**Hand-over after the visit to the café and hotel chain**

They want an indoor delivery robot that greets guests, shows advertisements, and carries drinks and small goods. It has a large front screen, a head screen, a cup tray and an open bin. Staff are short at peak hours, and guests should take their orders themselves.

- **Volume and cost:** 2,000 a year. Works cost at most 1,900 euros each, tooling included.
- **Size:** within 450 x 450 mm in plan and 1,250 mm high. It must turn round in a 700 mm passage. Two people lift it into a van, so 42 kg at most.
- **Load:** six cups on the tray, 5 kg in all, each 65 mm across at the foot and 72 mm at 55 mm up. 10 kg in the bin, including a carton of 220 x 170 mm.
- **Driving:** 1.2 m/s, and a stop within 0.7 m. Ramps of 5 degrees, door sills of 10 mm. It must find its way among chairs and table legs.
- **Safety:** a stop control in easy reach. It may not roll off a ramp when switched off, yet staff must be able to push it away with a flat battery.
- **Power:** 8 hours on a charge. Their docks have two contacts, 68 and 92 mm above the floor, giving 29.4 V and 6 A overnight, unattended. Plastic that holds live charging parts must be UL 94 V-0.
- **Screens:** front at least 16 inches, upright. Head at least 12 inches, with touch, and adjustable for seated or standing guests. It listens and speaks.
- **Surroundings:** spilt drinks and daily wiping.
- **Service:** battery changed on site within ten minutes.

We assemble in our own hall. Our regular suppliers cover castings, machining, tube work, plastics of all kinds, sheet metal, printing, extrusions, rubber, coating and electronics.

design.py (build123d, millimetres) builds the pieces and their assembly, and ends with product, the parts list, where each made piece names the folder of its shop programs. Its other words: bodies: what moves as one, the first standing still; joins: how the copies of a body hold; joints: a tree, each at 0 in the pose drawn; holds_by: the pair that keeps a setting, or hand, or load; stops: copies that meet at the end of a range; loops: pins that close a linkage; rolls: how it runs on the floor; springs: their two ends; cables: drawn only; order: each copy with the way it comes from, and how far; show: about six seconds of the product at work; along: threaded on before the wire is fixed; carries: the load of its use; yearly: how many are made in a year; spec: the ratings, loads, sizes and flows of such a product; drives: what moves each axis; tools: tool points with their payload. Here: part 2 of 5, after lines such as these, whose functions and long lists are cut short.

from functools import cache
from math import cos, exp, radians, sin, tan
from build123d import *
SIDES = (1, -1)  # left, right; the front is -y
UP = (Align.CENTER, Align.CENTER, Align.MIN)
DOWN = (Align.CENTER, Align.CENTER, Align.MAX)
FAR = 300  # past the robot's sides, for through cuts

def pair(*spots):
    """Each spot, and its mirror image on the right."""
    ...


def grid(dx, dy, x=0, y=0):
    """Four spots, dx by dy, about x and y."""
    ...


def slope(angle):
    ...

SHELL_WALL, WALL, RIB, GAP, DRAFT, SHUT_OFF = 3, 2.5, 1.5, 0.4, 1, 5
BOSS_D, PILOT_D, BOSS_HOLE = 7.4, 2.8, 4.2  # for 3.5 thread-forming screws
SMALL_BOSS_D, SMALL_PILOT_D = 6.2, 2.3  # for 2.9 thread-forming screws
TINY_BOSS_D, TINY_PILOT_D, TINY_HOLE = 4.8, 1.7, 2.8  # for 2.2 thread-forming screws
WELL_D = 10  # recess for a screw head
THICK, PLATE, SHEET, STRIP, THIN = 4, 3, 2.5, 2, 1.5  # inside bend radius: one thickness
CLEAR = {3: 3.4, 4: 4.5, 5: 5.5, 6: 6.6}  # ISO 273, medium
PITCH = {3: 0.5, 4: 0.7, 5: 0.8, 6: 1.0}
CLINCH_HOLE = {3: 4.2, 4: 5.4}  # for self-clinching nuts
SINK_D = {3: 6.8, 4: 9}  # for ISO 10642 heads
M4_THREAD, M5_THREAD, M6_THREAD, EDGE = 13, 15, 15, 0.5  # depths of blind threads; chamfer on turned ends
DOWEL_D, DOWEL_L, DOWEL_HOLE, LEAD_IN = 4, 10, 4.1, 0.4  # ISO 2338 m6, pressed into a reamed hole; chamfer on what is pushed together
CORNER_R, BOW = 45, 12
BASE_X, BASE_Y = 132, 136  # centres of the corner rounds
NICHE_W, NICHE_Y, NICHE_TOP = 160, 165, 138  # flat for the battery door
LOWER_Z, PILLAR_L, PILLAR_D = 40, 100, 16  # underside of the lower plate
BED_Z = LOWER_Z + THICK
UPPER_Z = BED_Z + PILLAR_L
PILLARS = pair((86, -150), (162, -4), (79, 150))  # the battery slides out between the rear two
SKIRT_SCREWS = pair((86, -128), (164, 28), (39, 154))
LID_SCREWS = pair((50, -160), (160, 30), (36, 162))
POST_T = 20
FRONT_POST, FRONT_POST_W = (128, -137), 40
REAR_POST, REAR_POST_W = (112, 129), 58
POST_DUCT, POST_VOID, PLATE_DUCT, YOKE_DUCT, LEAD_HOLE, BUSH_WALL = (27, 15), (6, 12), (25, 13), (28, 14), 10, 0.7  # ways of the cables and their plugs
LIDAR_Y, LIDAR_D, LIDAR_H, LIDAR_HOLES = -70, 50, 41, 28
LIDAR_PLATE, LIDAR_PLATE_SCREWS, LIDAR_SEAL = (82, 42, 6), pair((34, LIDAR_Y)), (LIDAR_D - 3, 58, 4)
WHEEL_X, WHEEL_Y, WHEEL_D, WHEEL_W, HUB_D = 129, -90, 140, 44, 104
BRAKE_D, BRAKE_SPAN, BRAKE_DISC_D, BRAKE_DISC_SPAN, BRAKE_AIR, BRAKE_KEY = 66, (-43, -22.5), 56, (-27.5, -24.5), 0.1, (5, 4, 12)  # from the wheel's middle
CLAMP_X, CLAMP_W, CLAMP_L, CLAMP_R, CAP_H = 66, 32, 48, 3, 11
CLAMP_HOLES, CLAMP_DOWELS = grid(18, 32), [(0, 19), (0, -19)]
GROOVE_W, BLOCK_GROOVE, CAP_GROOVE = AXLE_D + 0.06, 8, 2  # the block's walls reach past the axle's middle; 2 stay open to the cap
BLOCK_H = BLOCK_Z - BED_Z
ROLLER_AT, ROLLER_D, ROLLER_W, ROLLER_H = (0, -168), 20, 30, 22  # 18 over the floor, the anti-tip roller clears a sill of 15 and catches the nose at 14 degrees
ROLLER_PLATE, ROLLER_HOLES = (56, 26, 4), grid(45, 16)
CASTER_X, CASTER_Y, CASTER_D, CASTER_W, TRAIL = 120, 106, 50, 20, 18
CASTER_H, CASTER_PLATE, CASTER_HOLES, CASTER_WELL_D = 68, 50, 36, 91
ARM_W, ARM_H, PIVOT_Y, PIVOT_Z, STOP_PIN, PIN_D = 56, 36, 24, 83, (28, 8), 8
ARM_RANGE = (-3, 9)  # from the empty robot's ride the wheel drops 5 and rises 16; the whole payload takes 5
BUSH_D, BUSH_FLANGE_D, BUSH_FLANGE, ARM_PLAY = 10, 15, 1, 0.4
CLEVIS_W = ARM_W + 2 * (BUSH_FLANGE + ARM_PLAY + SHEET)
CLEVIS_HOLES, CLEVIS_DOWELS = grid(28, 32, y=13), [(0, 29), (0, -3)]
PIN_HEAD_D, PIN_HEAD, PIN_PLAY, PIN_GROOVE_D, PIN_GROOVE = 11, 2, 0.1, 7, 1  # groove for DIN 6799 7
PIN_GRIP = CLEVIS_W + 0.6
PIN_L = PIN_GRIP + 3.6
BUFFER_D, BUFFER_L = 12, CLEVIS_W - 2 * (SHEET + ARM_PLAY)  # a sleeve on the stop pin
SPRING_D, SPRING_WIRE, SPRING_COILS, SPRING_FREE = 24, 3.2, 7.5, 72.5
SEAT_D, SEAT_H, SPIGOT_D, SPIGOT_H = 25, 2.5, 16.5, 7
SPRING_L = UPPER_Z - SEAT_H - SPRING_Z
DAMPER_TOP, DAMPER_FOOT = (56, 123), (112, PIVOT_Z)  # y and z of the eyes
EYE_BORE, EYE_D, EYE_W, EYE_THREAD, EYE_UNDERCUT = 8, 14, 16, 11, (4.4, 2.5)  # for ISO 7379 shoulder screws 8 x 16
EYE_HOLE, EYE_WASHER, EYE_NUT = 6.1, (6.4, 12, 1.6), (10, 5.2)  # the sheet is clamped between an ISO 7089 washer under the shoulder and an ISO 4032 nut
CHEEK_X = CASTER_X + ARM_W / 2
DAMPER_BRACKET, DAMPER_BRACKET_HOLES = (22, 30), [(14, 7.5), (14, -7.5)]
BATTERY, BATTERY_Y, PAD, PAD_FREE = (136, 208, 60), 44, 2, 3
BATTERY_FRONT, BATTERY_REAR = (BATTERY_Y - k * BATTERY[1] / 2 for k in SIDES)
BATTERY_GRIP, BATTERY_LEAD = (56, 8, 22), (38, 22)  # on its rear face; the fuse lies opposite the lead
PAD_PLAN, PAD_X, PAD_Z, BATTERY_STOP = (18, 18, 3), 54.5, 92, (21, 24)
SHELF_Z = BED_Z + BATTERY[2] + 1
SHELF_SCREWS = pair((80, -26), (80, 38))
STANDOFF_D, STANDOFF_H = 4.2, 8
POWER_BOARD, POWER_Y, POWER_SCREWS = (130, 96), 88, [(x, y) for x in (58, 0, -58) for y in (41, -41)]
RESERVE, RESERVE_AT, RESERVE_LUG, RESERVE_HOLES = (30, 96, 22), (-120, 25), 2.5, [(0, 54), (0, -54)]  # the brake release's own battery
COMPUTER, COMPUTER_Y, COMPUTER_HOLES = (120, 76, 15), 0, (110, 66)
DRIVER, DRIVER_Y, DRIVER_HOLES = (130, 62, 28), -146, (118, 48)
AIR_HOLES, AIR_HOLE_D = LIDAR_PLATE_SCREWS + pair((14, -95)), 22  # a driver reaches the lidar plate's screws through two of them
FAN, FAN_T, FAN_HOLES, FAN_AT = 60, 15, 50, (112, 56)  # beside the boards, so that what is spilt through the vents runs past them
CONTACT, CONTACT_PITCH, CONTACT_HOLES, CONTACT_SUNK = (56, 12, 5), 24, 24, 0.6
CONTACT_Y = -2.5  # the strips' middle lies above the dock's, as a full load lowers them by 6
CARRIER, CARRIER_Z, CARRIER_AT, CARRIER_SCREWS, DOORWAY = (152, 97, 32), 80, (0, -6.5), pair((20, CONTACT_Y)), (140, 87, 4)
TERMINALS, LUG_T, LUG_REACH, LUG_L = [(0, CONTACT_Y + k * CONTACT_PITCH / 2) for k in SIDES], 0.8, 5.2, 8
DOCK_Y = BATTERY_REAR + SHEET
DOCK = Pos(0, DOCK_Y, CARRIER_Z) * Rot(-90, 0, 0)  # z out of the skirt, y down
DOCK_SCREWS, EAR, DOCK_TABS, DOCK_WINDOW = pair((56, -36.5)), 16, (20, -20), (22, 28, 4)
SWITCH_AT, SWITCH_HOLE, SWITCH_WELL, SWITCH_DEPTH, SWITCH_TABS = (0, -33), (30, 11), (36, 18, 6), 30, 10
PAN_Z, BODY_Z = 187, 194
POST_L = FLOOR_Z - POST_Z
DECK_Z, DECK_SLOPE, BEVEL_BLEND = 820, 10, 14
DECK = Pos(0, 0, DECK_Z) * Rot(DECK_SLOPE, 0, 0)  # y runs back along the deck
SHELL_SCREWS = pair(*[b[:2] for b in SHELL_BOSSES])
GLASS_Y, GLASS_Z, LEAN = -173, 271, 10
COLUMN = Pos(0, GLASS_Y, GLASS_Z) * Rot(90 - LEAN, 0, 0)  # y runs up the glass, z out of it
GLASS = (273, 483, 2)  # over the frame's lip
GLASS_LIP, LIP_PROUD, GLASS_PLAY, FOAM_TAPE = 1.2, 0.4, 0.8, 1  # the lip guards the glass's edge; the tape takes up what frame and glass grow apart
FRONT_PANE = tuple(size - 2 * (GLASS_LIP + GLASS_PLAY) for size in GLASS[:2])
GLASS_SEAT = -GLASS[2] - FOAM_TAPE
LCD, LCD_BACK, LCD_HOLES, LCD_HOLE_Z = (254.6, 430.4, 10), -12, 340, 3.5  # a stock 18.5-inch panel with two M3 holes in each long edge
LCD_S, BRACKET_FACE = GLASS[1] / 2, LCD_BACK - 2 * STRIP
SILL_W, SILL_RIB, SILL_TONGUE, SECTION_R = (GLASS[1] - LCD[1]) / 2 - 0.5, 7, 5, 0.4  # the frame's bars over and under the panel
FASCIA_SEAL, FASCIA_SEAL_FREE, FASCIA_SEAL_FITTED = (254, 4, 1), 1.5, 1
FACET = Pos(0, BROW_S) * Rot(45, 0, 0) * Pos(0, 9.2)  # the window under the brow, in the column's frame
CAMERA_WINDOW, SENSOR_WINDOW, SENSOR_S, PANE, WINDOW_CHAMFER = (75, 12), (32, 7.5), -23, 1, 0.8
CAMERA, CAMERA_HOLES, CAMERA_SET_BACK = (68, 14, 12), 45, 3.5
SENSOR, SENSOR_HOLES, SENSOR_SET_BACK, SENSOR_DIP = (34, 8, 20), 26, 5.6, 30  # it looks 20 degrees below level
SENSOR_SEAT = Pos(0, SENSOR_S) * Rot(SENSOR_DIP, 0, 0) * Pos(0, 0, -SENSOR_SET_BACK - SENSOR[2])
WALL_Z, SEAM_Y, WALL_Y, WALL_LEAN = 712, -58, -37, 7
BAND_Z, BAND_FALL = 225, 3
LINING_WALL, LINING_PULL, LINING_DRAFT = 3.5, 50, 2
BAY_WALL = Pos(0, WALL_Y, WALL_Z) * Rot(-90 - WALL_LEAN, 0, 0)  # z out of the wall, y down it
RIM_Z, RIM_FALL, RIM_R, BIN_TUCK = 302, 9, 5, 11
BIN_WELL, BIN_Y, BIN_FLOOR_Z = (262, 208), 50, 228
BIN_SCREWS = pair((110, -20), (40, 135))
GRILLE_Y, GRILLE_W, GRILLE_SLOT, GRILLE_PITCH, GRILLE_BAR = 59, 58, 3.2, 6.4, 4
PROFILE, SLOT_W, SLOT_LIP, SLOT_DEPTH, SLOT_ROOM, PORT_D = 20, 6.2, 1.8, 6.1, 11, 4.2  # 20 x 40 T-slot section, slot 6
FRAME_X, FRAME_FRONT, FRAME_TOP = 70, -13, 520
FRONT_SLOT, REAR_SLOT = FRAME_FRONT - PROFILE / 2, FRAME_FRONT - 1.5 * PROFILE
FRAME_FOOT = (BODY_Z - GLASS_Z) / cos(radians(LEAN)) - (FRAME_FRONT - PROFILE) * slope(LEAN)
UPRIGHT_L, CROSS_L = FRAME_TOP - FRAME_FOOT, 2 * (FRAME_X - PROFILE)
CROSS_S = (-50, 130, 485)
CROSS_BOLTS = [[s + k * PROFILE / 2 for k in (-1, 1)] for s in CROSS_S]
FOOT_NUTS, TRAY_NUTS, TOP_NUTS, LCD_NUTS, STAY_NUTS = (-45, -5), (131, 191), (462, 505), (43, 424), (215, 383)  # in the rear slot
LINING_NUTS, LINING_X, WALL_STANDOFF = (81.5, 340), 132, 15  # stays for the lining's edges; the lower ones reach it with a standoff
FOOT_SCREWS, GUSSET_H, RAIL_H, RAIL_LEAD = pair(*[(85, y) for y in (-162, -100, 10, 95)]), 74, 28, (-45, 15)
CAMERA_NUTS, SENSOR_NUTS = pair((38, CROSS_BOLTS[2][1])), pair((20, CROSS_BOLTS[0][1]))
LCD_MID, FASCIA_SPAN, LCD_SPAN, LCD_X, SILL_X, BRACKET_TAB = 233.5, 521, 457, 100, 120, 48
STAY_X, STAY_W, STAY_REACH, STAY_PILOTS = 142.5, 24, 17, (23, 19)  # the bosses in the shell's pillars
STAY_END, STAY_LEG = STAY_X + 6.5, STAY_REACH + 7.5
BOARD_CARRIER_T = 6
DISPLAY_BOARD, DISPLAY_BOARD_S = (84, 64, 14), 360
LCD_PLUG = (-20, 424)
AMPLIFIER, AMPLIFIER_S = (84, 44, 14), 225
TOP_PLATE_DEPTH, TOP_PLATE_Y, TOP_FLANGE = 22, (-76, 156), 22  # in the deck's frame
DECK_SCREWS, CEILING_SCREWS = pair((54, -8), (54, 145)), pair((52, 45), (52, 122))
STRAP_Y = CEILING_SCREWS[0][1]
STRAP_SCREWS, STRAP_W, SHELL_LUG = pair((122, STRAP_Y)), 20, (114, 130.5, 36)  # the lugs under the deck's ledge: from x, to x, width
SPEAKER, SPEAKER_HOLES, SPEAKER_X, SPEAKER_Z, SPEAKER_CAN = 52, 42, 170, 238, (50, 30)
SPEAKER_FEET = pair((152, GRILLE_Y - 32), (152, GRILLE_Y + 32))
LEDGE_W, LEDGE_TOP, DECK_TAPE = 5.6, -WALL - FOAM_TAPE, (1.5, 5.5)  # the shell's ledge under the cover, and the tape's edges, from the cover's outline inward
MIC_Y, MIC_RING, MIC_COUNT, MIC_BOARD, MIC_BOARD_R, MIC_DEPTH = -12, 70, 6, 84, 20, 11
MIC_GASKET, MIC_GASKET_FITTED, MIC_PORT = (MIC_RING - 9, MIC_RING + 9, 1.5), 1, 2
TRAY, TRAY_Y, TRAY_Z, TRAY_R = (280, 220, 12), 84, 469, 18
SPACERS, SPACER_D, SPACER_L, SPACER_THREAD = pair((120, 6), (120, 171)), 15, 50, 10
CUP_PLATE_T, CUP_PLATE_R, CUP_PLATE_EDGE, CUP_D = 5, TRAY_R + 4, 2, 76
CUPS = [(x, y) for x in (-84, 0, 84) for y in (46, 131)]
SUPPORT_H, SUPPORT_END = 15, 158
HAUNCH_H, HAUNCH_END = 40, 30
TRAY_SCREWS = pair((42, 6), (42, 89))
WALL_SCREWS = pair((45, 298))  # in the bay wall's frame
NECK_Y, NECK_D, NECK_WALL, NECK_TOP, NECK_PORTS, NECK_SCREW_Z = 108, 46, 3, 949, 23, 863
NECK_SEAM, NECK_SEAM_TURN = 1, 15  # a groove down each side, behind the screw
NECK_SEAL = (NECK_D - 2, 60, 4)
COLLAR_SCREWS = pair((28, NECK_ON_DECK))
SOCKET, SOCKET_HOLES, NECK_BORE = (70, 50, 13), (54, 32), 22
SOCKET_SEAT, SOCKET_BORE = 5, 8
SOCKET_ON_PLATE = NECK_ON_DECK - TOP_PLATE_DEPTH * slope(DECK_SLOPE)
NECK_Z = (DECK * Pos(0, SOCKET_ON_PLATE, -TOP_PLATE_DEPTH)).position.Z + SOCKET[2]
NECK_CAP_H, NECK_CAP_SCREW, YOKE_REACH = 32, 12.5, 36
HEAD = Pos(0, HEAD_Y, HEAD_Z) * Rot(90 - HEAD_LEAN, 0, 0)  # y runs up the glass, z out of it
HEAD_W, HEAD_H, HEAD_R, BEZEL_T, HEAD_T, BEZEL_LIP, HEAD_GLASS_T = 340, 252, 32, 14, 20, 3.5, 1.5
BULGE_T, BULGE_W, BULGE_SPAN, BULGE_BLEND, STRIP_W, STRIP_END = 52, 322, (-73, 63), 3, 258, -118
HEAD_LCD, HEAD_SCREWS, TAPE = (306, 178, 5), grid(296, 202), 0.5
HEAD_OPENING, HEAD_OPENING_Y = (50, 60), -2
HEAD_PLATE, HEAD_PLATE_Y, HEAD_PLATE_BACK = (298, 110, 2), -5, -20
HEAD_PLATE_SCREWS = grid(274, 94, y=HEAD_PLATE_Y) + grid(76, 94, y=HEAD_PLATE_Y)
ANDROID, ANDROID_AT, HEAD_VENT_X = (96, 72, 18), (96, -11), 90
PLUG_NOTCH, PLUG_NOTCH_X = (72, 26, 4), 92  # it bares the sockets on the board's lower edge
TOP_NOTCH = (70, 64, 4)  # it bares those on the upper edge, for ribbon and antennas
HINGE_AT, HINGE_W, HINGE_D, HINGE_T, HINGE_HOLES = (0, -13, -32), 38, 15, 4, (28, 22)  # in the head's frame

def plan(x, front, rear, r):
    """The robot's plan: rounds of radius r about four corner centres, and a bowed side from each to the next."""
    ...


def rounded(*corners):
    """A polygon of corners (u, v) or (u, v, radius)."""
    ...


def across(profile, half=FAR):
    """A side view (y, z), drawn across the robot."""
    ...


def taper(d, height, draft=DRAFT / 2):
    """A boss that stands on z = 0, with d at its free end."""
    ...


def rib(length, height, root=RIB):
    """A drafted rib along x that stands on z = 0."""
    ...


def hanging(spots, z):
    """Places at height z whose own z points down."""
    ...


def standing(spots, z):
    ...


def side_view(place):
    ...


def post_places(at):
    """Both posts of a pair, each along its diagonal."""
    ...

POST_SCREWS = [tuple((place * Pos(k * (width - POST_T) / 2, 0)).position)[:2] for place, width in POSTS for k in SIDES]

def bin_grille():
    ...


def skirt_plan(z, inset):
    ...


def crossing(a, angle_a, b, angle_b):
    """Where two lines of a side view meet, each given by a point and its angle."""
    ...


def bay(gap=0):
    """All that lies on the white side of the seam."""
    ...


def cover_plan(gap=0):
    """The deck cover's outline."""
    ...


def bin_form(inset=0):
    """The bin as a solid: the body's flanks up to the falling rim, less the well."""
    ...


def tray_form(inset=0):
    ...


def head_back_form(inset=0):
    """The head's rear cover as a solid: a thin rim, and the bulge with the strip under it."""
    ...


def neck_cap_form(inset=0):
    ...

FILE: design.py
def make_bin():
    boss_h = BIN_FLOOR_Z - WALL - BODY_Z
    with BuildPart() as tub:
        add(bin_form())
        with BuildPart(mode=Mode.INTERSECT):  # the well's floor hangs below the seam
            add(bay(GAP))
            with Locations((0, BIN_Y, BAND_Z - 10)):
                Box(BIN_WELL[0] + 30, BIN_WELL[1] + 14, RIM_Z - BAND_Z - 20, align=UP)
        add(bin_form(WALL), mode=Mode.SUBTRACT)
        with Locations(hanging(BIN_SCREWS, BIN_FLOOR_Z - WALL)):
            add(taper(BOSS_D, boss_h))
            Cylinder(PILOT_D / 2, boss_h, align=UP, mode=Mode.SUBTRACT)
        with Locations([place * Rot(0, 0, 90) for place in hanging([(0, BIN_Y + 20), *pair((100, BIN_Y - 15))], BIN_FLOOR_Z - WALL)]):
            add(rib(80, boss_h - GAP, 1.8))  # they bear on the floor plate under load
        add(bin_grille() - Pos(-SPEAKER_X, -FAR, 0) * Solid.make_box(2 * SPEAKER_X, 2 * FAR, 2 * FAR), mode=Mode.SUBTRACT)
    return tub.part


def make_tray_plate():
    inside = TRAY[2] - SHELL_WALL
    with BuildPart() as tray:
        add(tray_form())
        fillet(tray.faces().sort_by(Axis.Z)[-1].edges(), 1.5)
        add(tray_form(SHELL_WALL), mode=Mode.SUBTRACT)
        with Locations(standing(CUPS, TRAY[2])):
            Cone(CUP_D / 2 - 3, CUP_D / 2 - 2, 0.8, align=DOWN, mode=Mode.SUBTRACT)
        with Locations(hanging([(0, y) for y in (SPACERS[0][1], CUPS[0][1], TRAY_SCREWS[2][1], CUPS[1][1], SPACERS[2][1])], inside)):
            add(rib(TRAY[0] - SHELL_WALL, inside))
        with Locations([place * Rot(0, 0, 90) for place in hanging(pair((TRAY_SCREWS[0][0], TRAY_Y), (SPACERS[0][0], TRAY_Y)), inside)]):
            add(rib(TRAY[1] - SHELL_WALL, inside))
        with Locations(hanging(TRAY_SCREWS, inside)):
            add(taper(BOSS_D, inside))
            Cylinder(PILOT_D / 2, inside, align=UP, mode=Mode.SUBTRACT)
        with Locations(hanging(SPACERS, inside)):
            add(taper(WELL_D + 2 * RIB, inside))
        with Locations(SPACERS):
            add(taper(WELL_D - 0.4, inside, DRAFT), mode=Mode.SUBTRACT)
            Cylinder(CLEAR[4] / 2, TRAY[2], align=UP, mode=Mode.SUBTRACT)
    return tray.part


def make_head_bezel():
    ledge = HEAD_GLASS_T + WALL
    with BuildPart() as bezel:
        with BuildSketch(Plane.XY.offset(-BEZEL_T)):
            RectangleRounded(HEAD_W, HEAD_H, HEAD_R)
        extrude(amount=BEZEL_T, taper=DRAFT)
        fillet(bezel.faces().sort_by(Axis.Z)[-1].edges(), 2)
        with BuildSketch(Plane.XY.offset(-BEZEL_T)):
            RectangleRounded(HEAD_W - 2 * WALL, HEAD_H - 2 * WALL, HEAD_R - WALL)
        extrude(amount=BEZEL_T - ledge, taper=DRAFT, mode=Mode.SUBTRACT)
        with BuildSketch():
            RectangleRounded(HEAD_W - 2 * BEZEL_LIP, HEAD_H - 2 * BEZEL_LIP, HEAD_R - BEZEL_LIP)
        extrude(amount=-HEAD_GLASS_T - TAPE, mode=Mode.SUBTRACT)
        with BuildSketch():
            RectangleRounded(HEAD_LCD[0] + 2, HEAD_LCD[1] + 2, 2)
        extrude(amount=-ledge, mode=Mode.SUBTRACT)
        with Locations(hanging(HEAD_SCREWS, -ledge)):
            add(taper(SMALL_BOSS_D, BEZEL_T - ledge))
        with Locations(standing(HEAD_SCREWS, -BEZEL_T)):
            Cylinder(SMALL_PILOT_D / 2, BEZEL_T - ledge + 0.5, align=UP, mode=Mode.SUBTRACT)
    return bezel.part


def head_wells(inset=0):
    return [Pos(x, y, -HEAD_T) * taper(6.6 + 2 * inset, HEAD_T - BEZEL_T - 2 + inset, 2) for x, y in HEAD_SCREWS]


def make_head_cover():
    boss_h = BULGE_T - WALL + HEAD_PLATE_BACK
    with BuildPart() as cover:
        add(head_back_form())
        add(head_back_form(WALL), mode=Mode.SUBTRACT)
        add(head_wells(2))
        add(head_wells(), mode=Mode.SUBTRACT)
        with Locations(standing(HEAD_SCREWS, -HEAD_T)):
            Cylinder(CLEAR[3] / 2, HEAD_T, align=UP, mode=Mode.SUBTRACT)
        with Locations(standing(HEAD_PLATE_SCREWS, WALL - BULGE_T)):
            add(taper(BOSS_D, boss_h))
            Cylinder(PILOT_D / 2, boss_h, align=UP, mode=Mode.SUBTRACT)
        with BuildSketch(Plane.XY.offset(-BULGE_T)):
            with Locations((0, HEAD_OPENING_Y)):
                RectangleRounded(*HEAD_OPENING, 3)
            with Locations(pair((HEAD_VENT_X, HEAD_PLATE_Y))), GridLocations(0, GRILLE_PITCH, 1, 8):  # vents
                SlotOverall(GRILLE_W, WALL)
        extrude(amount=WALL, mode=Mode.SUBTRACT)
    return cover.part


def cap_well(inset=0):
    return Pos(0, NECK_CAP_SCREW, NECK_CAP_H) * Rot(180, 0, 0) * taper(6.4 + 2 * inset, NECK_CAP_H - THICK - RIB + inset)


def make_neck_cap():
    """Closes the neck's top and leads the cables into the head."""
    with BuildPart() as cap:
        add(neck_cap_form())
        add(neck_cap_form(RIB) - cap_well(RIB), mode=Mode.SUBTRACT)
        add(cap_well(), mode=Mode.SUBTRACT)
        with Locations((0, NECK_CAP_SCREW)):
            Cylinder(CLEAR[3] / 2, NECK_CAP_H, align=UP, mode=Mode.SUBTRACT)
        split(bisect_by=CAP_MOUTH, keep=Keep.BOTTOM)
    return cap.part


CAP_MOUTH = Plane(Pos(0, -NECK_Y, -NECK_TOP) * HEAD).offset(7 - BULGE_T)


def contact_carrier_form(inset=0):
    """It stands on the contact bracket, with z out of the skirt."""
    rim = NICHE_Y + GAP - DOCK_Y
    with BuildPart() as form:
        with BuildSketch(Plane.XY.offset(rim - inset)), Locations(CARRIER_AT):
            RectangleRounded(CARRIER[0] - 2 * inset, CARRIER[1] - 2 * inset, 7 - inset)
        extrude(amount=CARRIER[2] - rim, taper=2)
        fillet(form.faces().sort_by(Axis.Z)[-1].edges(), 3.5 - inset)
    return form.part


def switch_well(inset=0):
    """It keeps the rocker clear of the dock."""
    w, l, depth = SWITCH_WELL
    with BuildPart() as well:
        with BuildSketch(Plane.XY.offset(CARRIER[2] - depth - inset)), Locations(SWITCH_AT):
            RectangleRounded(w + 2 * inset, l + 2 * inset, 2 + inset)
        extrude(amount=depth + inset, taper=-2)
    return well.part


def make_contact_carrier():
    """The battery door, with both charging contacts and the main switch."""
    with BuildPart() as carrier:
        add(contact_carrier_form())
        add(contact_carrier_form(WALL) - switch_well(WALL), mode=Mode.SUBTRACT)
        add(switch_well(), mode=Mode.SUBTRACT)
        with BuildSketch():
            with Locations(SWITCH_AT):
                Rectangle(*SWITCH_HOLE)
            with Locations(TERMINALS), Locations((LUG_REACH / 3, 0)):
                SlotOverall(12.5, 7.5)
        extrude(amount=CARRIER[2], mode=Mode.SUBTRACT)
        with Locations(hanging(CARRIER_SCREWS, CARRIER[2])):
            add(taper(12.4, CARRIER[2]))
            add(taper(8.4, CARRIER[2] - WALL), mode=Mode.SUBTRACT)
        with BuildSketch(Plane.XY.offset(CARRIER[2])):
            with Locations(TERMINALS):
                Rectangle(CONTACT[0] + 2 * GAP, CONTACT[1] + GAP)
        extrude(amount=-CONTACT_SUNK, mode=Mode.SUBTRACT)
        extrude(holes((CARRIER_SCREWS, CLEAR[4]), (grid(CONTACT_HOLES, CONTACT_PITCH, y=CONTACT_Y), CLEAR[3])), CARRIER[2], mode=Mode.SUBTRACT)
    return carrier.part


def make_spring_seat():
    with BuildPart() as seat:
        Cylinder(SEAT_D / 2, SEAT_H, align=UP)
        with Locations((0, 0, SEAT_H)):
            add(taper(SPIGOT_D, SPIGOT_H, 2))
        with Locations(hanging([(0, 0)], SEAT_H + SPIGOT_H)):
            add(taper(SPIGOT_D - 2 * WALL, SPIGOT_H, 2), mode=Mode.SUBTRACT)
        Hole(CLEAR[3] / 2)
    return seat.part


# ---------------------------------------------------------------- sheet


def holes(*patterns):
    """A sketch of holes; each pattern is (spots, diameter)."""
    with BuildSketch() as sketch:
        for spots, d in patterns:
            with Locations(spots):
                Circle(d / 2)
    return sketch.sketch


def folded(t, *line):
    """The section of a strip folded along a line of corners; the metal lies to the left of that line."""
    points = [Vector(p) for p in line]
    lefts = [(b - a).normalized().rotate(Axis.Z, 90) for a, b in zip(points, points[1:])]
    near, far = [], []
    for p, before, after in zip(points, lefts[:1] + lefts, lefts + lefts[-1:]):
        q, turn = p + (before + after) * (t / (1 + before.dot(after))), before.cross(after).Z
        radii = [] if before == after else [2 * t, t] if turn > 0 else [t, 2 * t]
        near.append((p.X, p.Y, *radii[:1]))
        far.append((q.X, q.Y, *radii[1:]))
    return rounded(*near, *far[::-1])


def on_column(spots, frame=Pos()):
    """Spots (along, out) of the column, in the side view of another frame."""
    return [side_view(frame.inverse() * COLUMN * Pos(0, s, out)) for s, out in spots]


def slot_spots(front=(), rear=()):
    return [(s, FRONT_SLOT) for s in front] + [(s, REAR_SLOT) for s in rear]


def shifted(spots, centres):
    return [(x + u, y + v) for x, y in centres for u, v in spots]


def ducts():
    with BuildSketch() as sketch:
        with Locations(post_places(REAR_POST)):
            SlotOverall(*PLATE_DUCT)
    return sketch.sketch


CLAMP_SCREWS = shifted(CLAMP_HOLES, pair((CLAMP_X, WHEEL_Y)))
CLEVIS_SCREWS = shifted(CLEVIS_HOLES, pair((CASTER_X, PIVOT_Y)))
DRIVER_SCREWS = grid(*DRIVER_HOLES, y=DRIVER_Y)
BOARD_SCREWS = shifted(POWER_SCREWS, [(0, POWER_Y)]) + grid(*COMPUTER_HOLES, y=COMPUTER_Y)
DOWELS = shifted(CLAMP_DOWELS, pair((CLAMP_X, WHEEL_Y))) + shifted(CLEVIS_DOWELS, pair((CASTER_X, PIVOT_Y)))
ROLLER_SCREWS = shifted(ROLLER_HOLES, [ROLLER_AT])
DAMPER_BRACKET_SCREWS = pair(*shifted(DAMPER_BRACKET_HOLES, [(CHEEK_X, DAMPER_TOP[0])]))
RESERVE_SCREWS = shifted(RESERVE_HOLES, [RESERVE_AT])
FAN_SCREWS, LIDAR_SCREWS = grid(FAN_HOLES, FAN_HOLES, *FAN_AT), grid(LIDAR_HOLES, LIDAR_HOLES, y=LIDAR_Y)


def make_lower_plate():
    with BuildPart() as plate:
        with BuildSketch():
            add(skirt_plan(LOWER_Z, 2 * SHELL_WALL))
            with Locations(pair((WHEEL_X - WHEEL_W / 2 - 4 + 100, WHEEL_Y + WHEEL_D / 2 - 100))):
                RectangleRounded(200, 200, 8, mode=Mode.SUBTRACT)
            with Locations(pair((CASTER_X - CASTER_WELL_D / 2 + 100, CASTER_Y + 6))):
                RectangleRounded(200, 96, 42, mode=Mode.SUBTRACT)
            with Locations(pair((PILLARS[4][0] + 13 + 100, CASTER_Y + 100))):
                Rectangle(200, 200, mode=Mode.SUBTRACT)
            with Locations(pair((WHEEL_X, WHEEL_Y))):
                RectangleRounded(2 - 2 * BRAKE_SPAN[0], CLAMP_L, 3, mode=Mode.SUBTRACT)
            with Locations([(x, DOCK_Y + 0.1) for x in DOCK_TABS]):
                Rectangle(EAR + GAP, 2 * THICK, align=(Align.CENTER, Align.MAX), mode=Mode.SUBTRACT)
            split(bisect_by=Plane.XZ.offset(SHELL_WALL + WALL - NICHE_Y))
        extrude(amount=THICK)
        plain = (PILLARS, CLEAR[6]), (CLAMP_SCREWS, CLEAR[5]), (SHELF_SCREWS, CLEAR[4]), (AIR_HOLES, AIR_HOLE_D), (DOWELS, DOWEL_D)
        extrude(holes(*plain, (SKIRT_SCREWS + DRIVER_SCREWS + ROLLER_SCREWS + CLEVIS_SCREWS, 4)), THICK, mode=Mode.SUBTRACT)
    return plate.part


def make_upper_plate():
    """A roof without an opening over battery and boards."""
    with BuildPart() as plate:
        with BuildSketch():
            add(skirt_plan(UPPER_Z, 2 * SHELL_WALL))
            add(ducts(), mode=Mode.SUBTRACT)
        extrude(amount=PLATE)
        plain = (PILLARS + POST_SCREWS, CLEAR[6]), (LID_SCREWS, TINY_HOLE), ([(0, LIDAR_Y)], LIDAR_D + 2 * GAP), ([FAN_AT], FAN - 3)
        extrude(holes(*plain, (LIDAR_PLATE_SCREWS + DAMPER_BRACKET_SCREWS + RESERVE_SCREWS, 4), (FAN_SCREWS + pair((CASTER_X, CASTER_Y)), 3)), PLATE, mode=Mode.SUBTRACT)
    return plate.part


def make_lidar_plate():
    """With the battery and its two screws out, the lidar sinks through lid and upper plate, and leaves between the rear pillars."""
    with BuildPart() as plate:
        with BuildSketch(), Locations((0, LIDAR_Y)):
            RectangleRounded(*LIDAR_PLATE)
        extrude(amount=SHEET)
        extrude(holes((LIDAR_PLATE_SCREWS, CLEAR[4]), (LIDAR_SCREWS, CLEAR[3]), ([(0, LIDAR_Y)], 18)), SHEET, mode=Mode.SUBTRACT)
    return plate.part


def make_floor_plate():
    with BuildPart() as plate:
        with BuildSketch():
            add(plan(BASE_X, -BASE_Y, BASE_Y, CORNER_R - 6.5))
            add(ducts(), mode=Mode.SUBTRACT)
        extrude(amount=SHEET)
        extrude(holes((POST_SCREWS, CLEAR[6]), (SHELL_SCREWS + BIN_SCREWS, CLEAR[4]), (FOOT_SCREWS + SPEAKER_FEET, 5)), SHEET, mode=Mode.SUBTRACT)
    return plate.part


def lead_ins(spots, d, half):
    """Chamfers on holes (y, z) through both cheeks of a channel, from outside."""
    mouth = Pos(0, 0, -LEAD_IN) * Solid.make_cone(d / 2, d / 2 + LEAD_IN, LEAD_IN)
    return [Pos(side * half, *spot) * Rot(0, side * 90, 0) * mouth for side in SIDES for spot in spots]

def make_caster_arm(chamfered=True):  # about its pivot
    web, reach, half = CASTER_H - PIVOT_Z, CASTER_Y - PIVOT_Y, ARM_W / 2
    top, end = web + ARM_H, reach + CASTER_PLATE / 2 + 2
    with BuildPart() as arm:
        extrude(Plane.XZ * folded(PLATE, (-half, top), (-half, web), (half, web), (half, top)), FAR, both=True)
        add(across(rounded((-13, web - 1), (end, web - 1), (end, web + 22, 4), (STOP_PIN[0] + 14, top, 20), (-13, top, 10))), mode=Mode.INTERSECT)
        with BuildSketch(Plane.YZ):
            Circle(BUSH_D / 2)
            low, high = (Vector(STOP_PIN).rotate(Axis.Z, -angle) for angle in ARM_RANGE[::-1])
            with Locations((low + high) / 2):  # the stop pin's buffer meets its ends
                RectangleRounded(BUFFER_D + 2, high.Y - low.Y + BUFFER_D, BUFFER_D / 2)
            with Locations((DAMPER_FOOT[0] - PIVOT_Y, DAMPER_FOOT[1] - PIVOT_Z)):  # in both cheeks, so that the arm serves either side
                Circle(EYE_HOLE / 2)
        extrude(amount=half, both=True, mode=Mode.SUBTRACT)
        if chamfered:
            add(lead_ins([(0, 0)], BUSH_D, half), mode=Mode.SUBTRACT)
        extrude(Pos(0, 0, web) * holes((grid(CASTER_HOLES, CASTER_HOLES, y=reach), CLEAR[5]), ([(0, reach)], 3)), PLATE, mode=Mode.SUBTRACT)
    return arm.part


def make_pivot_bracket(chamfered=True):  # about the pivot
    foot, top, half = BED_Z - PIVOT_Z, STOP_PIN[1] + 12, CLEVIS_W / 2
    with BuildPart() as bracket:
        extrude(Plane.XZ * folded(SHEET, (-half, top), (-half, foot), (half, foot), (half, top)), FAR, both=True)
        add(across(rounded((-13, foot - 1), (STOP_PIN[0] + 12, foot - 1), (STOP_PIN[0] + 12, top, 10), (-13, top, 10))), mode=Mode.INTERSECT)
        extrude(Plane.YZ * holes(([(0, 0), STOP_PIN], PIN_D)), half, both=True, mode=Mode.SUBTRACT)
        extrude(Pos(0, 0, foot) * holes((CLEVIS_HOLES, CLEAR[4]), (CLEVIS_DOWELS, DOWEL_HOLE)), SHEET, mode=Mode.SUBTRACT)
        if chamfered:
            add(lead_ins([(0, 0), STOP_PIN], PIN_D, half), mode=Mode.SUBTRACT)
    return bracket.part


def make_damper_bracket():
    """An angle under the upper plate, about the damper's upper eye."""
    (foot, width), top = DAMPER_BRACKET, UPPER_Z - DAMPER_TOP[1]
    with BuildPart() as bracket:
        extrude(Plane.XZ * folded(PLATE, (0, -EYE_D), (0, top - PLATE), (foot, top - PLATE)), width, both=True)
        add(across(rounded((-width / 2, top + 1), (-width / 2, -9, 12), (width / 2, -9, 12), (width / 2, top + 1))), mode=Mode.INTERSECT)
        extrude(holes((DAMPER_BRACKET_HOLES, CLEAR[4])), top, mode=Mode.SUBTRACT)
        extrude(Plane.YZ * holes(([(0, 0)], EYE_HOLE)), -PLATE, mode=Mode.SUBTRACT)
    return bracket.part


def make_battery_clamp():
    """A tunnel for the battery, with two stops in front and two ears for the contact bracket behind; it carries the boards."""
    half, foot, height = BATTERY[0] / 2 + GAP, SHELF_SCREWS[0][0] + 7, SHELF_Z - BED_Z
    stop, (ear_x, ear_y) = BATTERY_FRONT - PAD, DOCK_SCREWS[0]
    with BuildPart() as clamp:
        tunnel = folded(THIN, (-half, THICK), (-half, height), (half, height), (half, THICK))
        extrude(Plane.XZ.offset(-BATTERY_FRONT - 1) * tunnel, BATTERY[1] - 7, dir=(0, 1, 0))
        for flange in (folded(THIN, (half, 2 * THICK), (half, 0), (foot, 0)), folded(THIN, (-foot, 0), (-half, 0), (-half, 2 * THICK))):
            extrude(Plane.XZ.offset(8 - SHELF_SCREWS[0][1]) * flange, SHELF_SCREWS[2][1] - SHELF_SCREWS[0][1] + 30, dir=(0, 1, 0))
        with Locations(pair((PAD_X, 0))):
            add(across(folded(THIN, (stop, height - BATTERY_STOP[1]), (stop, height), (BATTERY_Y, height)), BATTERY_STOP[0] / 2))
        with BuildSketch(Plane.XY.offset(height)), Locations((0, LIDAR_Y)):  # the lidar's way out
            RectangleRounded(2 * PAD_X - BATTERY_STOP[0], LIDAR_D + 6, 6)
        extrude(amount=THIN, mode=Mode.SUBTRACT)
        with Locations(pair((ear_x, 0))):
            add(across(folded(THIN, (BATTERY_Y, height), (BATTERY_REAR, height), (BATTERY_REAR, CARRIER_Z - ear_y + EAR / 2 - BED_Z)), EAR / 2))
        extrude(holes((SHELF_SCREWS, CLINCH_HOLE[4]), (BOARD_SCREWS, STANDOFF_D)), FAR, mode=Mode.SUBTRACT)
        extrude(Pos(0, 0, -BED_Z) * DOCK * holes((DOCK_SCREWS, CLINCH_HOLE[4])), -SHEET - THIN, mode=Mode.SUBTRACT)
    return clamp.part


def make_contact_bracket():
    """A gate that stands with two tabs in the lower plate; it presses the battery on its pads and takes the push of the dock."""
    (ear_x, ear_y), sill = DOCK_SCREWS[0], CARRIER_Z - BED_Z
    with BuildPart() as gate:
        with BuildSketch():
            with Locations((0, sill)):
                Rectangle(2 * ear_x + EAR, SHELF_Z - BED_Z, align=(Align.CENTER, Align.MAX))
            with Locations(pair((ear_x, ear_y + EAR / 2))):
                RectangleRounded(EAR, 2 * EAR, 3)
            with Locations([(x, sill) for x in DOCK_TABS]):
                RectangleRounded(EAR, 2 * THICK - 1, 2)
            with Locations(pair((BATTERY_LEAD[0] + 3, sill - BATTERY_LEAD[1]))):  # for the pack's plug and its fuse
                RectangleRounded(*DOCK_WINDOW, mode=Mode.SUBTRACT)
        extrude(amount=-SHEET)
        extrude(holes((DOCK_SCREWS, CLEAR[4]), (CARRIER_SCREWS, CLINCH_HOLE[4])), -SHEET, mode=Mode.SUBTRACT)
    return gate.part


def make_left_gusset():
    """It runs on under the bin as a rail, and leads the column's moment to the rear post."""
    x = FOOT_SCREWS[0][0]
    front, knee, rear, top = FOOT_SCREWS[0][1] - 9, FOOT_SCREWS[2][1], FOOT_SCREWS[-1][1] + 9, GUSSET_H
    side = [(front, -1), (rear, -1), (rear, RAIL_H, 10), (knee + 26, RAIL_H, 20), (knee - 22, top, 6), (front + 14, top, 6), (front, 18, 6)]
    with BuildPart() as gusset:
        extrude(Plane.XZ * folded(SHEET, (FRAME_X, top + 1), (FRAME_X, 0), (x + 10, 0)), FAR, both=True)
        add(across(rounded(*side)), mode=Mode.INTERSECT)
        extrude(holes((FOOT_SCREWS, CLEAR[5])), SHEET, mode=Mode.SUBTRACT)
        extrude(Plane.YZ * holes((on_column(slot_spots(CROSS_BOLTS[0], FOOT_NUTS), Pos(0, 0, BODY_Z)), CLEAR[5]), ([RAIL_LEAD], LEAD_HOLE)), FAR, mode=Mode.SUBTRACT)
    return gusset.part


def make_right_gusset():
    with BuildPart() as gusset:
        mirror(make_left_gusset(), about=Plane.YZ)
    return gusset.part


def make_display_bracket():
    """A strip with two tabs to the upright; it carries an LCD rail, and at its ends the two fascias. It serves either side."""
    with BuildPart() as bracket:
        with BuildSketch(Plane.XY.offset(BRACKET_FACE)), Locations((LCD_X - 5, 0)):
            RectangleRounded(36, FASCIA_SPAN + 14, 5)
        extrude(amount=-SHEET)
        for s in LCD_NUTS:
            extrude(Plane.XZ.offset(LCD_MID - s) * folded(SHEET, (LCD_X, BRACKET_FACE), (FRAME_X, BRACKET_FACE), (FRAME_X, REAR_SLOT - 9)), BRACKET_TAB / 2, both=True)
        rail_holes = [(x, k * (s - LCD_MID)) for x, s in LCD_SCREWS for k in SIDES]
        extrude(holes((rail_holes, CLEAR[5]), (grid(2 * LCD_X, FASCIA_SPAN), CLEAR[3])), -FAR, mode=Mode.SUBTRACT)  # with play to centre the glass in the shell
        extrude(Plane.YZ * holes((slot_spots(rear=[s - LCD_MID for s in LCD_NUTS]), CLEAR[5])), FAR, mode=Mode.SUBTRACT)
    return bracket.part


def make_board_carrier():
    """It lies in the uprights' inner slots, between two cross members, and carries display driver and amplifier."""
    _, low, high = CROSS_S
    with BuildPart() as carrier:
        with BuildSketch():
            with Locations((0, (low + high) / 2)):
                RectangleRounded(CROSS_L + 2 * (SLOT_DEPTH - 0.5), high - low - 2 * PROFILE - GAP, 3)
            with Locations((LCD_PLUG[0], LCD_PLUG[1] - 6)):  # the panel's ribbon is plugged through it
                RectangleRounded(44, 44, 6, mode=Mode.SUBTRACT)
            with Locations((0, (DISPLAY_BOARD_S + AMPLIFIER_S) / 2 - 5)):
                RectangleRounded(70, 60, 10, mode=Mode.SUBTRACT)
        extrude(amount=BOARD_CARRIER_T)
        extrude(holes((MODULE_SCREWS, SMALL_PILOT_D)), BOARD_CARRIER_T, mode=Mode.SUBTRACT)
    return carrier.part


def make_shell_stay():
    """It ties a pillar of the body shell to the upright or, turned over, an edge of the lining."""
    with BuildPart() as stay:
        extrude(Plane.XZ * folded(PLATE, (FRAME_X, STAY_LEG), (FRAME_X, 0), (STAY_END, 0)), STAY_W / 2, both=True)
        extrude(holes(([(STAY_X, 0)], CLEAR[4]), ([(LINING_X, 0)], 4)), PLATE, mode=Mode.SUBTRACT)
        extrude(Plane.YZ * holes(([(0, STAY_REACH)], CLEAR[5])), FAR, mode=Mode.SUBTRACT)
    return stay.part


def make_shoulder_strap():
    """It lies across the top plate, where two ceiling standoffs hold it, and carries the shell's shoulder."""
    with BuildPart() as strap:
        with BuildSketch(), Locations((0, STRAP_Y)):
            RectangleRounded(2 * SHELL_LUG[1], STRAP_W, 4)
        extrude(amount=SHEET)
        extrude(holes((STRAP_SCREWS + CEILING_SCREWS[:2], 4)), SHEET, mode=Mode.SUBTRACT)
    return strap.part


def make_camera_bracket():  # in the column's frame
    seat = FACET * Pos(0, 0, -CAMERA_SET_BACK - CAMERA[2] - SHEET)
    low = CAMERA_NUTS[0][1] - 8
    knee = crossing((low, FRAME_FRONT), 0, side_view(seat), 45)
    with BuildPart() as bracket:
        add(across(folded(SHEET, (low, FRAME_FRONT), knee, side_view(seat * Pos(0, CAMERA[1] / 2 - 1))), CAMERA[0] / 2 - 4))
        with BuildSketch(Plane.XY.offset(FRAME_FRONT)):
            with Locations((0, CAMERA_NUTS[0][1])):
                RectangleRounded(CROSS_L - 8, 16, 3)
        extrude(amount=SHEET)
        extrude(holes((CAMERA_NUTS, CLEAR[5])), FRAME_FRONT, mode=Mode.SUBTRACT)
        extrude(seat * holes((pair((CAMERA_HOLES / 2, 0)), CLEAR[3])), SHEET, mode=Mode.SUBTRACT)
    return bracket.part


def make_sensor_plate():
    """Behind the lowest cross member, in the column's frame; its bend aims the sensor at the floor."""
    (x, s), back, seat = SENSOR_NUTS[0], FRAME_FRONT - PROFILE - SHEET, SENSOR_SEAT * Pos(0, 0, -SHEET)
    knee = crossing((s, back), 0, side_view(seat), SENSOR_DIP)
    with BuildPart() as plate:
        add(across(folded(SHEET, (s - 9, back), knee, side_view(seat * Pos(0, 6))), x + 8))
        extrude(holes((SENSOR_NUTS, CLEAR[5])), back, mode=Mode.SUBTRACT)
        extrude(seat * holes((pair((SENSOR_HOLES / 2, 0)), CLEAR[3])), SHEET, mode=Mode.SUBTRACT)
    return plate.part


def make_speaker_bracket():  # under the speaker's face
    centre, feet = SPEAKER_Z - BODY_Z, [(x - SPEAKER_X, y - GRILLE_Y) for x, y in SPEAKER_FEET if x > 0]
    with BuildPart() as bracket:
        extrude(Plane.XZ * folded(PLATE, (feet[0][0] - 9, 0), (PLATE, 0), (PLATE, centre + SPEAKER / 2 + 3)), feet[1][1] + 7, both=True)
        extrude(holes((feet, CLEAR[5])), PLATE, mode=Mode.SUBTRACT)
        extrude(Plane.YZ * holes(([(0, centre)], SPEAKER - 8), (grid(SPEAKER_HOLES, SPEAKER_HOLES, y=centre), 3)), PLATE, mode=Mode.SUBTRACT)
    return bracket.part


def make_tray_support():
    """A channel under the tray; its haunched cheeks reach through the lining to the uprights, whose bolts set its height, and a tab closes their slot."""
    here = Pos(0, 0, TRAY_Z)
    low, high = CROSS_BOLTS[1][0], TRAY_NUTS[1]
    toe, heel, (nose, _) = on_column([(low - 9, FRONT_SLOT + 8), (low - 9, REAR_SLOT - 10), (high + 4, FRONT_SLOT + 8)], here)
    tab_end = side_view(here.inverse() * BAY_WALL * Pos(0, WALL_SCREWS[0][1] + 9, -LINING_WALL))
    fold = crossing(tab_end, 90 - WALL_LEAN, (0, -SHEET), 0)
    root, shoulder = fold[0] + 8, -2.6 * SHEET
    cheek = [(root, 1), (root, shoulder, 1.2), (nose, shoulder, 4), (*toe, 4), (*heel, 4), (fold[0] - 9, -HAUNCH_H, 8), (HAUNCH_END, -SUPPORT_H, 60), (SUPPORT_END, -SUPPORT_H, 9), (SUPPORT_END, 1)]
    with BuildPart() as support:
        extrude(Plane.XZ * folded(SHEET, (-FRAME_X, -FAR), (-FRAME_X, -SHEET), (FRAME_X, -SHEET), (FRAME_X, -FAR)), FAR, both=True)
        add(across(rounded(*cheek)), mode=Mode.INTERSECT)
        add(across(folded(SHEET, tab_end, fold, (root + 10, -SHEET)), FRAME_X - 4))
        extrude(holes((TRAY_SCREWS, BOSS_HOLE)), -SHEET, mode=Mode.SUBTRACT)
        extrude(Plane.YZ * holes((on_column(slot_spots(CROSS_BOLTS[1], TRAY_NUTS), here), CLEAR[5])), FAR, both=True, mode=Mode.SUBTRACT)
        extrude(here.inverse() * BAY_WALL * holes((WALL_SCREWS, CLINCH_HOLE[4])), -LINING_WALL - SHEET, mode=Mode.SUBTRACT)
    return support.part


def make_top_plate():  # in the deck's frame
    (front, rear), under = TOP_PLATE_Y, -TOP_PLATE_DEPTH - SHEET
    toe, heel, throat = on_column([(TOP_NUTS[0] - 11, FRAME_FRONT - 1), (TOP_NUTS[0] - 11, REAR_SLOT - 9), (TOP_NUTS[1] - 10, REAR_SLOT - 10)], DECK)
    cheek = [(front, 0), (front, under - 6, 4), (*toe, 5), (*heel, 5), (*throat, 20), (front + 58, -TOP_PLATE_DEPTH - TOP_FLANGE, 20), (rear, under - 13, 4), (rear, 0)]
    with BuildPart() as plate:
        extrude(Plane.XZ * folded(SHEET, (-FRAME_X, -FAR), (-FRAME_X, under), (FRAME_X, under), (FRAME_X, -FAR)), FAR, both=True)
        add(across(rounded(*cheek)), mode=Mode.INTERSECT)
        extrude(Plane.YZ * holes((on_column(slot_spots(CROSS_BOLTS[2], TOP_NUTS), DECK), CLEAR[5])), FAR, both=True, mode=Mode.SUBTRACT)
        standoffs = (CEILING_SCREWS[:2], CLEAR[4]), (CEILING_SCREWS[2:], CLINCH_HOLE[4])
        cable_ways = ([(0, SOCKET_ON_PLATE)], NECK_BORE + 4), ([(0, MIC_Y)], 60)
        extrude(holes((DECK_SCREWS, BOSS_HOLE), (grid(*SOCKET_HOLES, y=SOCKET_ON_PLATE), CLEAR[5]), *standoffs, *cable_ways), under, mode=Mode.SUBTRACT)
    return plate.part


NECK_SCREWS = grid(NECK_PORTS, NECK_PORTS)
YOKE_SCREWS = pair((12, 9 - YOKE_REACH))
HINGE_SCREWS = grid(*HINGE_HOLES, y=HINGE_AT[1])


def make_yoke():
    width = NECK_D - 2 * RIB - 1
    with BuildPart() as yoke:
        with BuildSketch():
            Circle(width / 2)
            Rectangle(width, YOKE_REACH, align=(Align.CENTER, Align.MAX))
            SlotOverall(*YOKE_DUCT, mode=Mode.SUBTRACT)
        extrude(amount=THICK)
        extrude(holes((NECK_SCREWS, CLEAR[4]), (YOKE_SCREWS, 4), ([(0, NECK_CAP_SCREW)], 3)), THICK, mode=Mode.SUBTRACT)
    return yoke.part


def module_holes(size):
    return grid(size[0] - 10, size[1] - 10)


def make_head_plate():
    with BuildPart() as plate:
        with BuildSketch():
            with Locations((0, HEAD_PLATE_Y)):
                RectangleRounded(*HEAD_PLATE[:2], 10)
            with Locations((ANDROID_AT[0], HEAD_PLATE_Y + HEAD_PLATE[1] / 2)):
                RectangleRounded(*TOP_NOTCH, mode=Mode.SUBTRACT)
            with Locations((-HEAD_VENT_X, HEAD_PLATE_Y)):
                RectangleRounded(70, 60, 10, mode=Mode.SUBTRACT)
            with Locations((PLUG_NOTCH_X, HEAD_PLATE_Y - HEAD_PLATE[1] / 2)):
                RectangleRounded(*PLUG_NOTCH, mode=Mode.SUBTRACT)
        extrude(amount=HEAD_PLATE[2])
        extrude(holes((HEAD_PLATE_SCREWS, BOSS_HOLE), (HINGE_SCREWS, CLEAR[4]), (shifted(module_holes(ANDROID), [ANDROID_AT]), CLINCH_HOLE[3])), PLATE, mode=Mode.SUBTRACT)
    return plate.part


def make_cup_plate(edged=True):
    with BuildPart() as plate:
        with BuildSketch():
            with Locations((0, TRAY_Y)):
                RectangleRounded(TRAY[0], TRAY[1], CUP_PLATE_R)
        extrude(amount=CUP_PLATE_T)
        if edged:
            fillet(plate.edges().filter_by(Plane.XY), CUP_PLATE_EDGE)
        extrude(holes((CUPS, CUP_D)), CUP_PLATE_T, mode=Mode.SUBTRACT)
        with Locations(standing(SPACERS, CUP_PLATE_T)):
            CounterSinkHole(CLEAR[4] / 2, SINK_D[4] / 2, counter_sink_angle=90)
    return plate.part


def pane(window):
    with BuildPart() as sheet:
        with BuildSketch():
            SlotOverall(*window)
        extrude(amount=PANE)
    return sheet.part


def make_camera_window():
    return pane((CAMERA_WINDOW[0] - 1.2, CAMERA_WINDOW[1] - 1.6))


def make_sensor_window():
    return pane((SENSOR_WINDOW[0] - 0.6, SENSOR_WINDOW[1] - 0.6))


TAPE_OUTLINES = [(HEAD_W - 2 * inset, HEAD_H - 2 * inset, HEAD_R - inset) for inset in (5, 12)]
FRONT_TAPE_OUTLINES = [(FRONT_PANE[0] - 1, FRONT_PANE[1] - 1, 1), (LCD[0] + 1, LCD[1] + 2, 1)]


def tape_frame(outline, window, thickness):
    with BuildPart() as tape:
        with BuildSketch():
            RectangleRounded(*outline)
            RectangleRounded(*window, mode=Mode.SUBTRACT)
        extrude(amount=thickness)
    return tape.part


def make_glass_tape():
    return tape_frame(*TAPE_OUTLINES, TAPE)


def make_front_tape():
    """It holds the front glass on rails and sills all round, and seals the panel's edges."""
    return tape_frame(*FRONT_TAPE_OUTLINES, FOAM_TAPE)


def make_deck_tape():
    """It seals the deck cover to the shell's ledge all round."""
    outer, inner = (cover_plan(-inset) for inset in DECK_TAPE)
    with BuildPart() as tape:
        with BuildSketch():
            add(outer)
            add(inner, mode=Mode.SUBTRACT)
        extrude(amount=FOAM_TAPE)
    return tape.part


def make_fascia_seal():
    """On a sill's tongue, under the edge of chin or brow."""
    with BuildPart() as seal:
        with BuildSketch():
            RectangleRounded(*FASCIA_SEAL)
        extrude(amount=FASCIA_SEAL_FREE)
    return seal.part


NECK_SEAL_NOTCH = (COLLAR_SCREWS[0][0], NECK_SEAL[1] / 2 + 1, TINY_BOSS_D + 2 * GAP)  # for the collar's bosses: from x, to x, width


def make_neck_seal():
    """Stuck on the deck cover under the collar, it grips the neck."""
    (bore, d, t), (start, end, width) = NECK_SEAL, NECK_SEAL_NOTCH
    with BuildPart() as seal:
        add(ring(bore, d, 0, t))
        with BuildSketch(), Locations(pair(((start + end) / 2, 0))):
            SlotCenterToCenter(end - start, width)
        extrude(amount=t, mode=Mode.SUBTRACT)
    return seal.part


def make_battery_pad():
    with BuildPart() as pad:
        with BuildSketch():
            RectangleRounded(*PAD_PLAN)
        extrude(amount=PAD_FREE)
    return pad.part


def make_lidar_seal():
    """Stuck on the upper plate, it grips the lidar and keeps spilt drink out of its hole."""
    bore, d, t = LIDAR_SEAL
    return ring(bore, d, 0, t)


def make_microphone_gasket():
    """It seals each microphone to its own duct."""
    bore, d, t = MIC_GASKET
    with BuildPart() as gasket:
        add(ring(bore, d, 0, t))
        with PolarLocations(MIC_RING / 2, MIC_COUNT):
            Hole(MIC_PORT / 2)
    return gasket.part


# ---------------------------------------------------------------- sections, milled and turned pieces


def post_section(width, duct):
    with BuildSketch() as section:
        SlotOverall(width, POST_T)
        RectangleRounded(*duct, min(duct) / 2 - 0.5, mode=Mode.SUBTRACT)
        with GridLocations(width - POST_T, 0, 2, 1):
            Circle(2.5, mode=Mode.SUBTRACT)  # core of M6
    return section.face()


def post(width, duct):
    with BuildPart() as bar:
        extrude(post_section(width, duct), POST_L)
        spots = pair(((width - POST_T) / 2, 0))
        with Locations(standing(spots, POST_L) + hanging(spots, 0)):
            Cylinder(3, M6_THREAD, align=DOWN, mode=Mode.SUBTRACT)
    return bar.part


def make_front_post():
    return post(FRONT_POST_W, POST_VOID)


def make_rear_post():
    return post(REAR_POST_W, POST_DUCT)


def frame_section():
    face, lip, floor = PROFILE / 2, PROFILE / 2 - SLOT_LIP, PROFILE / 2 - SLOT_DEPTH
    half = [(SLOT_W / 2, face), (SLOT_W / 2, lip), (SLOT_ROOM / 2, lip), (SLOT_ROOM / 2, lip - 1.5), (SLOT_ROOM / 2 - (lip - 1.5 - floor), floor)]
    slot = rounded(*half[::-1], *[(-x, y) for x, y in half])
    with BuildSketch() as section:
        RectangleRounded(PROFILE, 2 * PROFILE, 1.5)
        RectangleRounded(PROFILE - 5, 5.4, 1.5, mode=Mode.SUBTRACT)
        with Locations(Pos(0, face), Pos(0, -face) * Rot(0, 0, 180)):
            Circle(PORT_D / 2, mode=Mode.SUBTRACT)
            with Locations([Rot(0, 0, turn) for turn in (-90, 0, 90)]):
                add(slot, mode=Mode.SUBTRACT)
    return section.face()


def make_upright():
    with BuildPart() as upright:
        extrude(Pos(0, 0, -PROFILE) * frame_section(), UPRIGHT_L + PROFILE, dir=(0, 0, 1))
        split(bisect_by=Plane(Rot(LEAN, 0, 0)))
        extrude(Plane.YZ * holes(([(-PROFILE / 2, s - FRAME_FOOT) for bolts in CROSS_BOLTS for s in bolts], CLEAR[5])), PROFILE, both=True, mode=Mode.SUBTRACT)
    return upright.part


def make_cross_member():
    ports = [(0, k * PROFILE / 2) for k in SIDES]
    with BuildPart() as member:
        extrude(frame_section(), CROSS_L, dir=(0, 0, 1))
        with Locations(standing(ports, CROSS_L) + hanging(ports, 0)):
            Cylinder(2.5, M5_THREAD, align=DOWN, mode=Mode.SUBTRACT)
    return member.part


def softened(*corners):
    """An extruded section: a polygon with all its corners rounded."""
    return rounded(*[(u, v, SECTION_R) for u, v in corners])


def rail_section():
    """Foot, web beside the panel, ledge and lip; x across the column, y into it."""
    toe, web, rim, seat, front, back = LCD_X - 7, LCD[0] / 2, GLASS[0] / 2, -GLASS_SEAT, -FRAME_FRONT, -BRACKET_FACE
    relief = [(web, front + 1), (web - 1.5, front + 1), (web - 1.5, front)]  # for the sill's sawn edge
    return softened((toe, front), *relief[::-1], (web, seat), (rim - GLASS_LIP, seat), (rim - GLASS_LIP, -LIP_PROUD), (rim, -LIP_PROUD), (rim, seat + STRIP), (web + STRIP, seat + STRIP), (web + STRIP, back), (toe, back))


RAIL_FOOT_HOLES = [Pos(x, -BRACKET_FACE, LCD_S + k * LCD_SPAN / 2) * Rot(-90, 0, 0) for x in (LCD_X, SILL_X) for k in SIDES]
RAIL_WEB_HOLES = [Pos(LCD[0] / 2 + STRIP, -LCD_BACK - LCD_HOLE_Z, LCD_S + k * LCD_HOLES / 2) * Rot(0, 90, 0) for k in SIDES]


def make_lcd_rail():
    """A side of the display's frame: the panel is screwed to its web, and the glass is taped on its ledge."""
    with BuildPart() as rail:
        extrude(rail_section(), GLASS[1], dir=(0, 0, 1))
        with Locations(RAIL_FOOT_HOLES):
            Cylinder(CLEAR[4] / 2, PLATE, align=DOWN, mode=Mode.SUBTRACT)
        with Locations(RAIL_WEB_HOLES):
            Cylinder(CLEAR[3] / 2, STRIP, align=DOWN, mode=Mode.SUBTRACT)
    return rail.part


def sill_section():
    """A seat on three legs, with the lip and a tongue under the fascia; x from the frame's edge inward, y out of the column."""
    middle, under, tongue = LCD_S - LCD_SPAN / 2, GLASS_SEAT - WALL, -WALL - FASCIA_SEAL_FITTED
    legs = [(0, WALL), (middle - SILL_RIB / 2, middle + SILL_RIB / 2), (SILL_W - WALL, SILL_W)]
    back = [corner for a, b in legs for corner in ((a, under), (a, FRAME_FRONT), (b, FRAME_FRONT), (b, under))]
    return softened(*back[:-1], (SILL_W, GLASS_SEAT), (GLASS_LIP, GLASS_SEAT), (GLASS_LIP, LIP_PROUD), (0, LIP_PROUD), (0, tongue), (-SILL_TONGUE, tongue), (-SILL_TONGUE, under))


SILL_HOLES = [Pos(LCD_S - LCD_SPAN / 2, FRAME_FRONT, LCD[0] / 2 + k * x) * Rot(90, 0, 0) for x in (LCD_X, SILL_X) for k in SIDES]


def make_glass_sill():
    """It backs the glass over and under the panel, and leads a knock into both uprights."""
    with BuildPart() as sill:
        extrude(sill_section(), LCD[0], dir=(0, 0, 1))
        with Locations(SILL_HOLES):
            Cylinder(2, GLASS_SEAT - FRAME_FRONT, align=DOWN, mode=Mode.SUBTRACT)
    return sill.part


def neck_section():
    with BuildSketch() as section:
        Circle(NECK_D / 2)
        Circle(NECK_D / 2 - NECK_WALL, mode=Mode.SUBTRACT)
        with PolarLocations(NECK_PORTS / 2**0.5 + 5, 4, 45):
            SlotCenterToCenter(10, 8)
        Circle(NECK_D / 2, mode=Mode.INTERSECT)
        with Locations(Rot(0, 0, NECK_SEAM_TURN), Rot(0, 0, 180 - NECK_SEAM_TURN)), Locations((NECK_D / 2, 0)):
            Circle(NECK_SEAM / 2, mode=Mode.SUBTRACT)
        with Locations(NECK_SCREWS):
            Circle(1.65, mode=Mode.SUBTRACT)  # core of M4
    return section.face()


NECK_SIDES = [Pos(side * NECK_D / 2, 0, NECK_SCREW_Z - NECK_Z) * Rot(0, side * 90, 0) for side in SIDES]


def make_neck():
    with BuildPart() as neck:
        extrude(neck_section(), NECK_TOP - NECK_Z, dir=(0, 0, 1))
        with Locations(standing(NECK_SCREWS, NECK_TOP - NECK_Z) + hanging(NECK_SCREWS, 0)):
            Cylinder(2, M4_THREAD, align=DOWN, mode=Mode.SUBTRACT)
        with Locations(NECK_SIDES):
            CounterSinkHole(CLEAR[3] / 2, SINK_D[3] / 2, 2 * NECK_WALL, 90)
    return neck.part


SOCKET_FOOT = Pos(0, 0, -SOCKET[2]) * Rot(DECK_SLOPE, 0, 0)


def make_neck_socket():
    """A wedge that sets the neck upright on the sloping top plate."""
    with BuildPart() as socket:
        Box(SOCKET[0], SOCKET[1], 2 * SOCKET[2], align=DOWN)
        split(bisect_by=Plane(SOCKET_FOOT))
        extrude(holes(([(0, 0)], NECK_BORE), (NECK_SCREWS, CLEAR[4])), -FAR, mode=Mode.SUBTRACT)
        extrude(Pos(0, 0, -SOCKET_SEAT) * holes((NECK_SCREWS, SOCKET_BORE)), -FAR, mode=Mode.SUBTRACT)
        extrude(SOCKET_FOOT * holes((grid(*SOCKET_HOLES), 5)), FAR, mode=Mode.SUBTRACT)
    return socket.part

def axle_clamp(height, groove, hole_d, dowels=()):
    """Half of the split block; the floor of its groove bears on a flat of the axle."""
    with BuildPart() as clamp:
        with BuildSketch():
            RectangleRounded(CLAMP_W, CLAMP_L, CLAMP_R)
        extrude(amount=-height)
        Box(CLAMP_W, GROOVE_W, groove, align=DOWN, mode=Mode.SUBTRACT)
        chamfer(clamp.edges().filter_by(Axis.X).group_by(Axis.Z)[-1].sort_by(Axis.Y)[1:3], EDGE)
        with Locations(CLAMP_HOLES):
            Hole(hole_d / 2)
        for place in hanging(dowels, -height):
            with Locations(place):
                CounterSinkHole(DOWEL_HOLE / 2, DOWEL_HOLE / 2 + LEAD_IN, DOWEL_L - 2, 90)
    return clamp.part


def make_axle_block():
    return axle_clamp(BLOCK_H, BLOCK_GROOVE, 5, CLAMP_DOWELS)


def make_axle_cap():
    return axle_clamp(CAP_H, CAP_GROOVE, CLEAR[5])


def spacer(d, length, size, thread):
    """A round spacer, tapped at both ends."""
    core, drilled = size - PITCH[size], thread + 3 * PITCH[size]
    with BuildPart() as bar:
        Cylinder(d / 2, length, align=UP)
        chamfer(bar.edges().filter_by(GeomType.CIRCLE), EDGE)
        with Locations(standing([(0, 0)], length) + hanging([(0, 0)], 0)):
            Cylinder(size / 2, thread, align=DOWN, mode=Mode.SUBTRACT)
            Cylinder(core / 2, drilled, align=DOWN, mode=Mode.SUBTRACT)
            with Locations((0, 0, -drilled)):
                Cone(0, core / 2, core / 2 / slope(59), align=DOWN, mode=Mode.SUBTRACT)
    return bar.part


def make_pillar():
    return spacer(PILLAR_D, PILLAR_L, 6, M6_THREAD)


def make_tray_spacer():
    return spacer(SPACER_D, SPACER_L, 4, SPACER_THREAD)


def make_pivot_pin():
    with BuildPart() as pin:
        Cylinder((PIN_D - PIN_PLAY) / 2, PIN_L, align=UP)
        chamfer(pin.edges().sort_by(Axis.Z)[-1], EDGE)
        Cylinder(PIN_HEAD_D / 2, PIN_HEAD, align=DOWN)
        with BuildSketch(Plane.XY.offset(PIN_GRIP)):
            Circle(PIN_D)
            Circle(PIN_GROOVE_D / 2, mode=Mode.SUBTRACT)
        extrude(amount=PIN_GROOVE, mode=Mode.SUBTRACT)
    return pin.part


def ring(bore, d, low, high):
    with BuildPart() as tube:
        with BuildSketch(Plane.XY.offset(low)):
            Circle(d / 2)
            Circle(bore / 2, mode=Mode.SUBTRACT)
        extrude(amount=high - low)
    return tube.part


def make_caster_spring():
    """A coil of 16 N/mm that carries the empty robot with 71 N as fitted; it is drawn as the tube that it fills."""
    return ring(SPRING_D - 2 * SPRING_WIRE, SPRING_D, 0, SPRING_L)
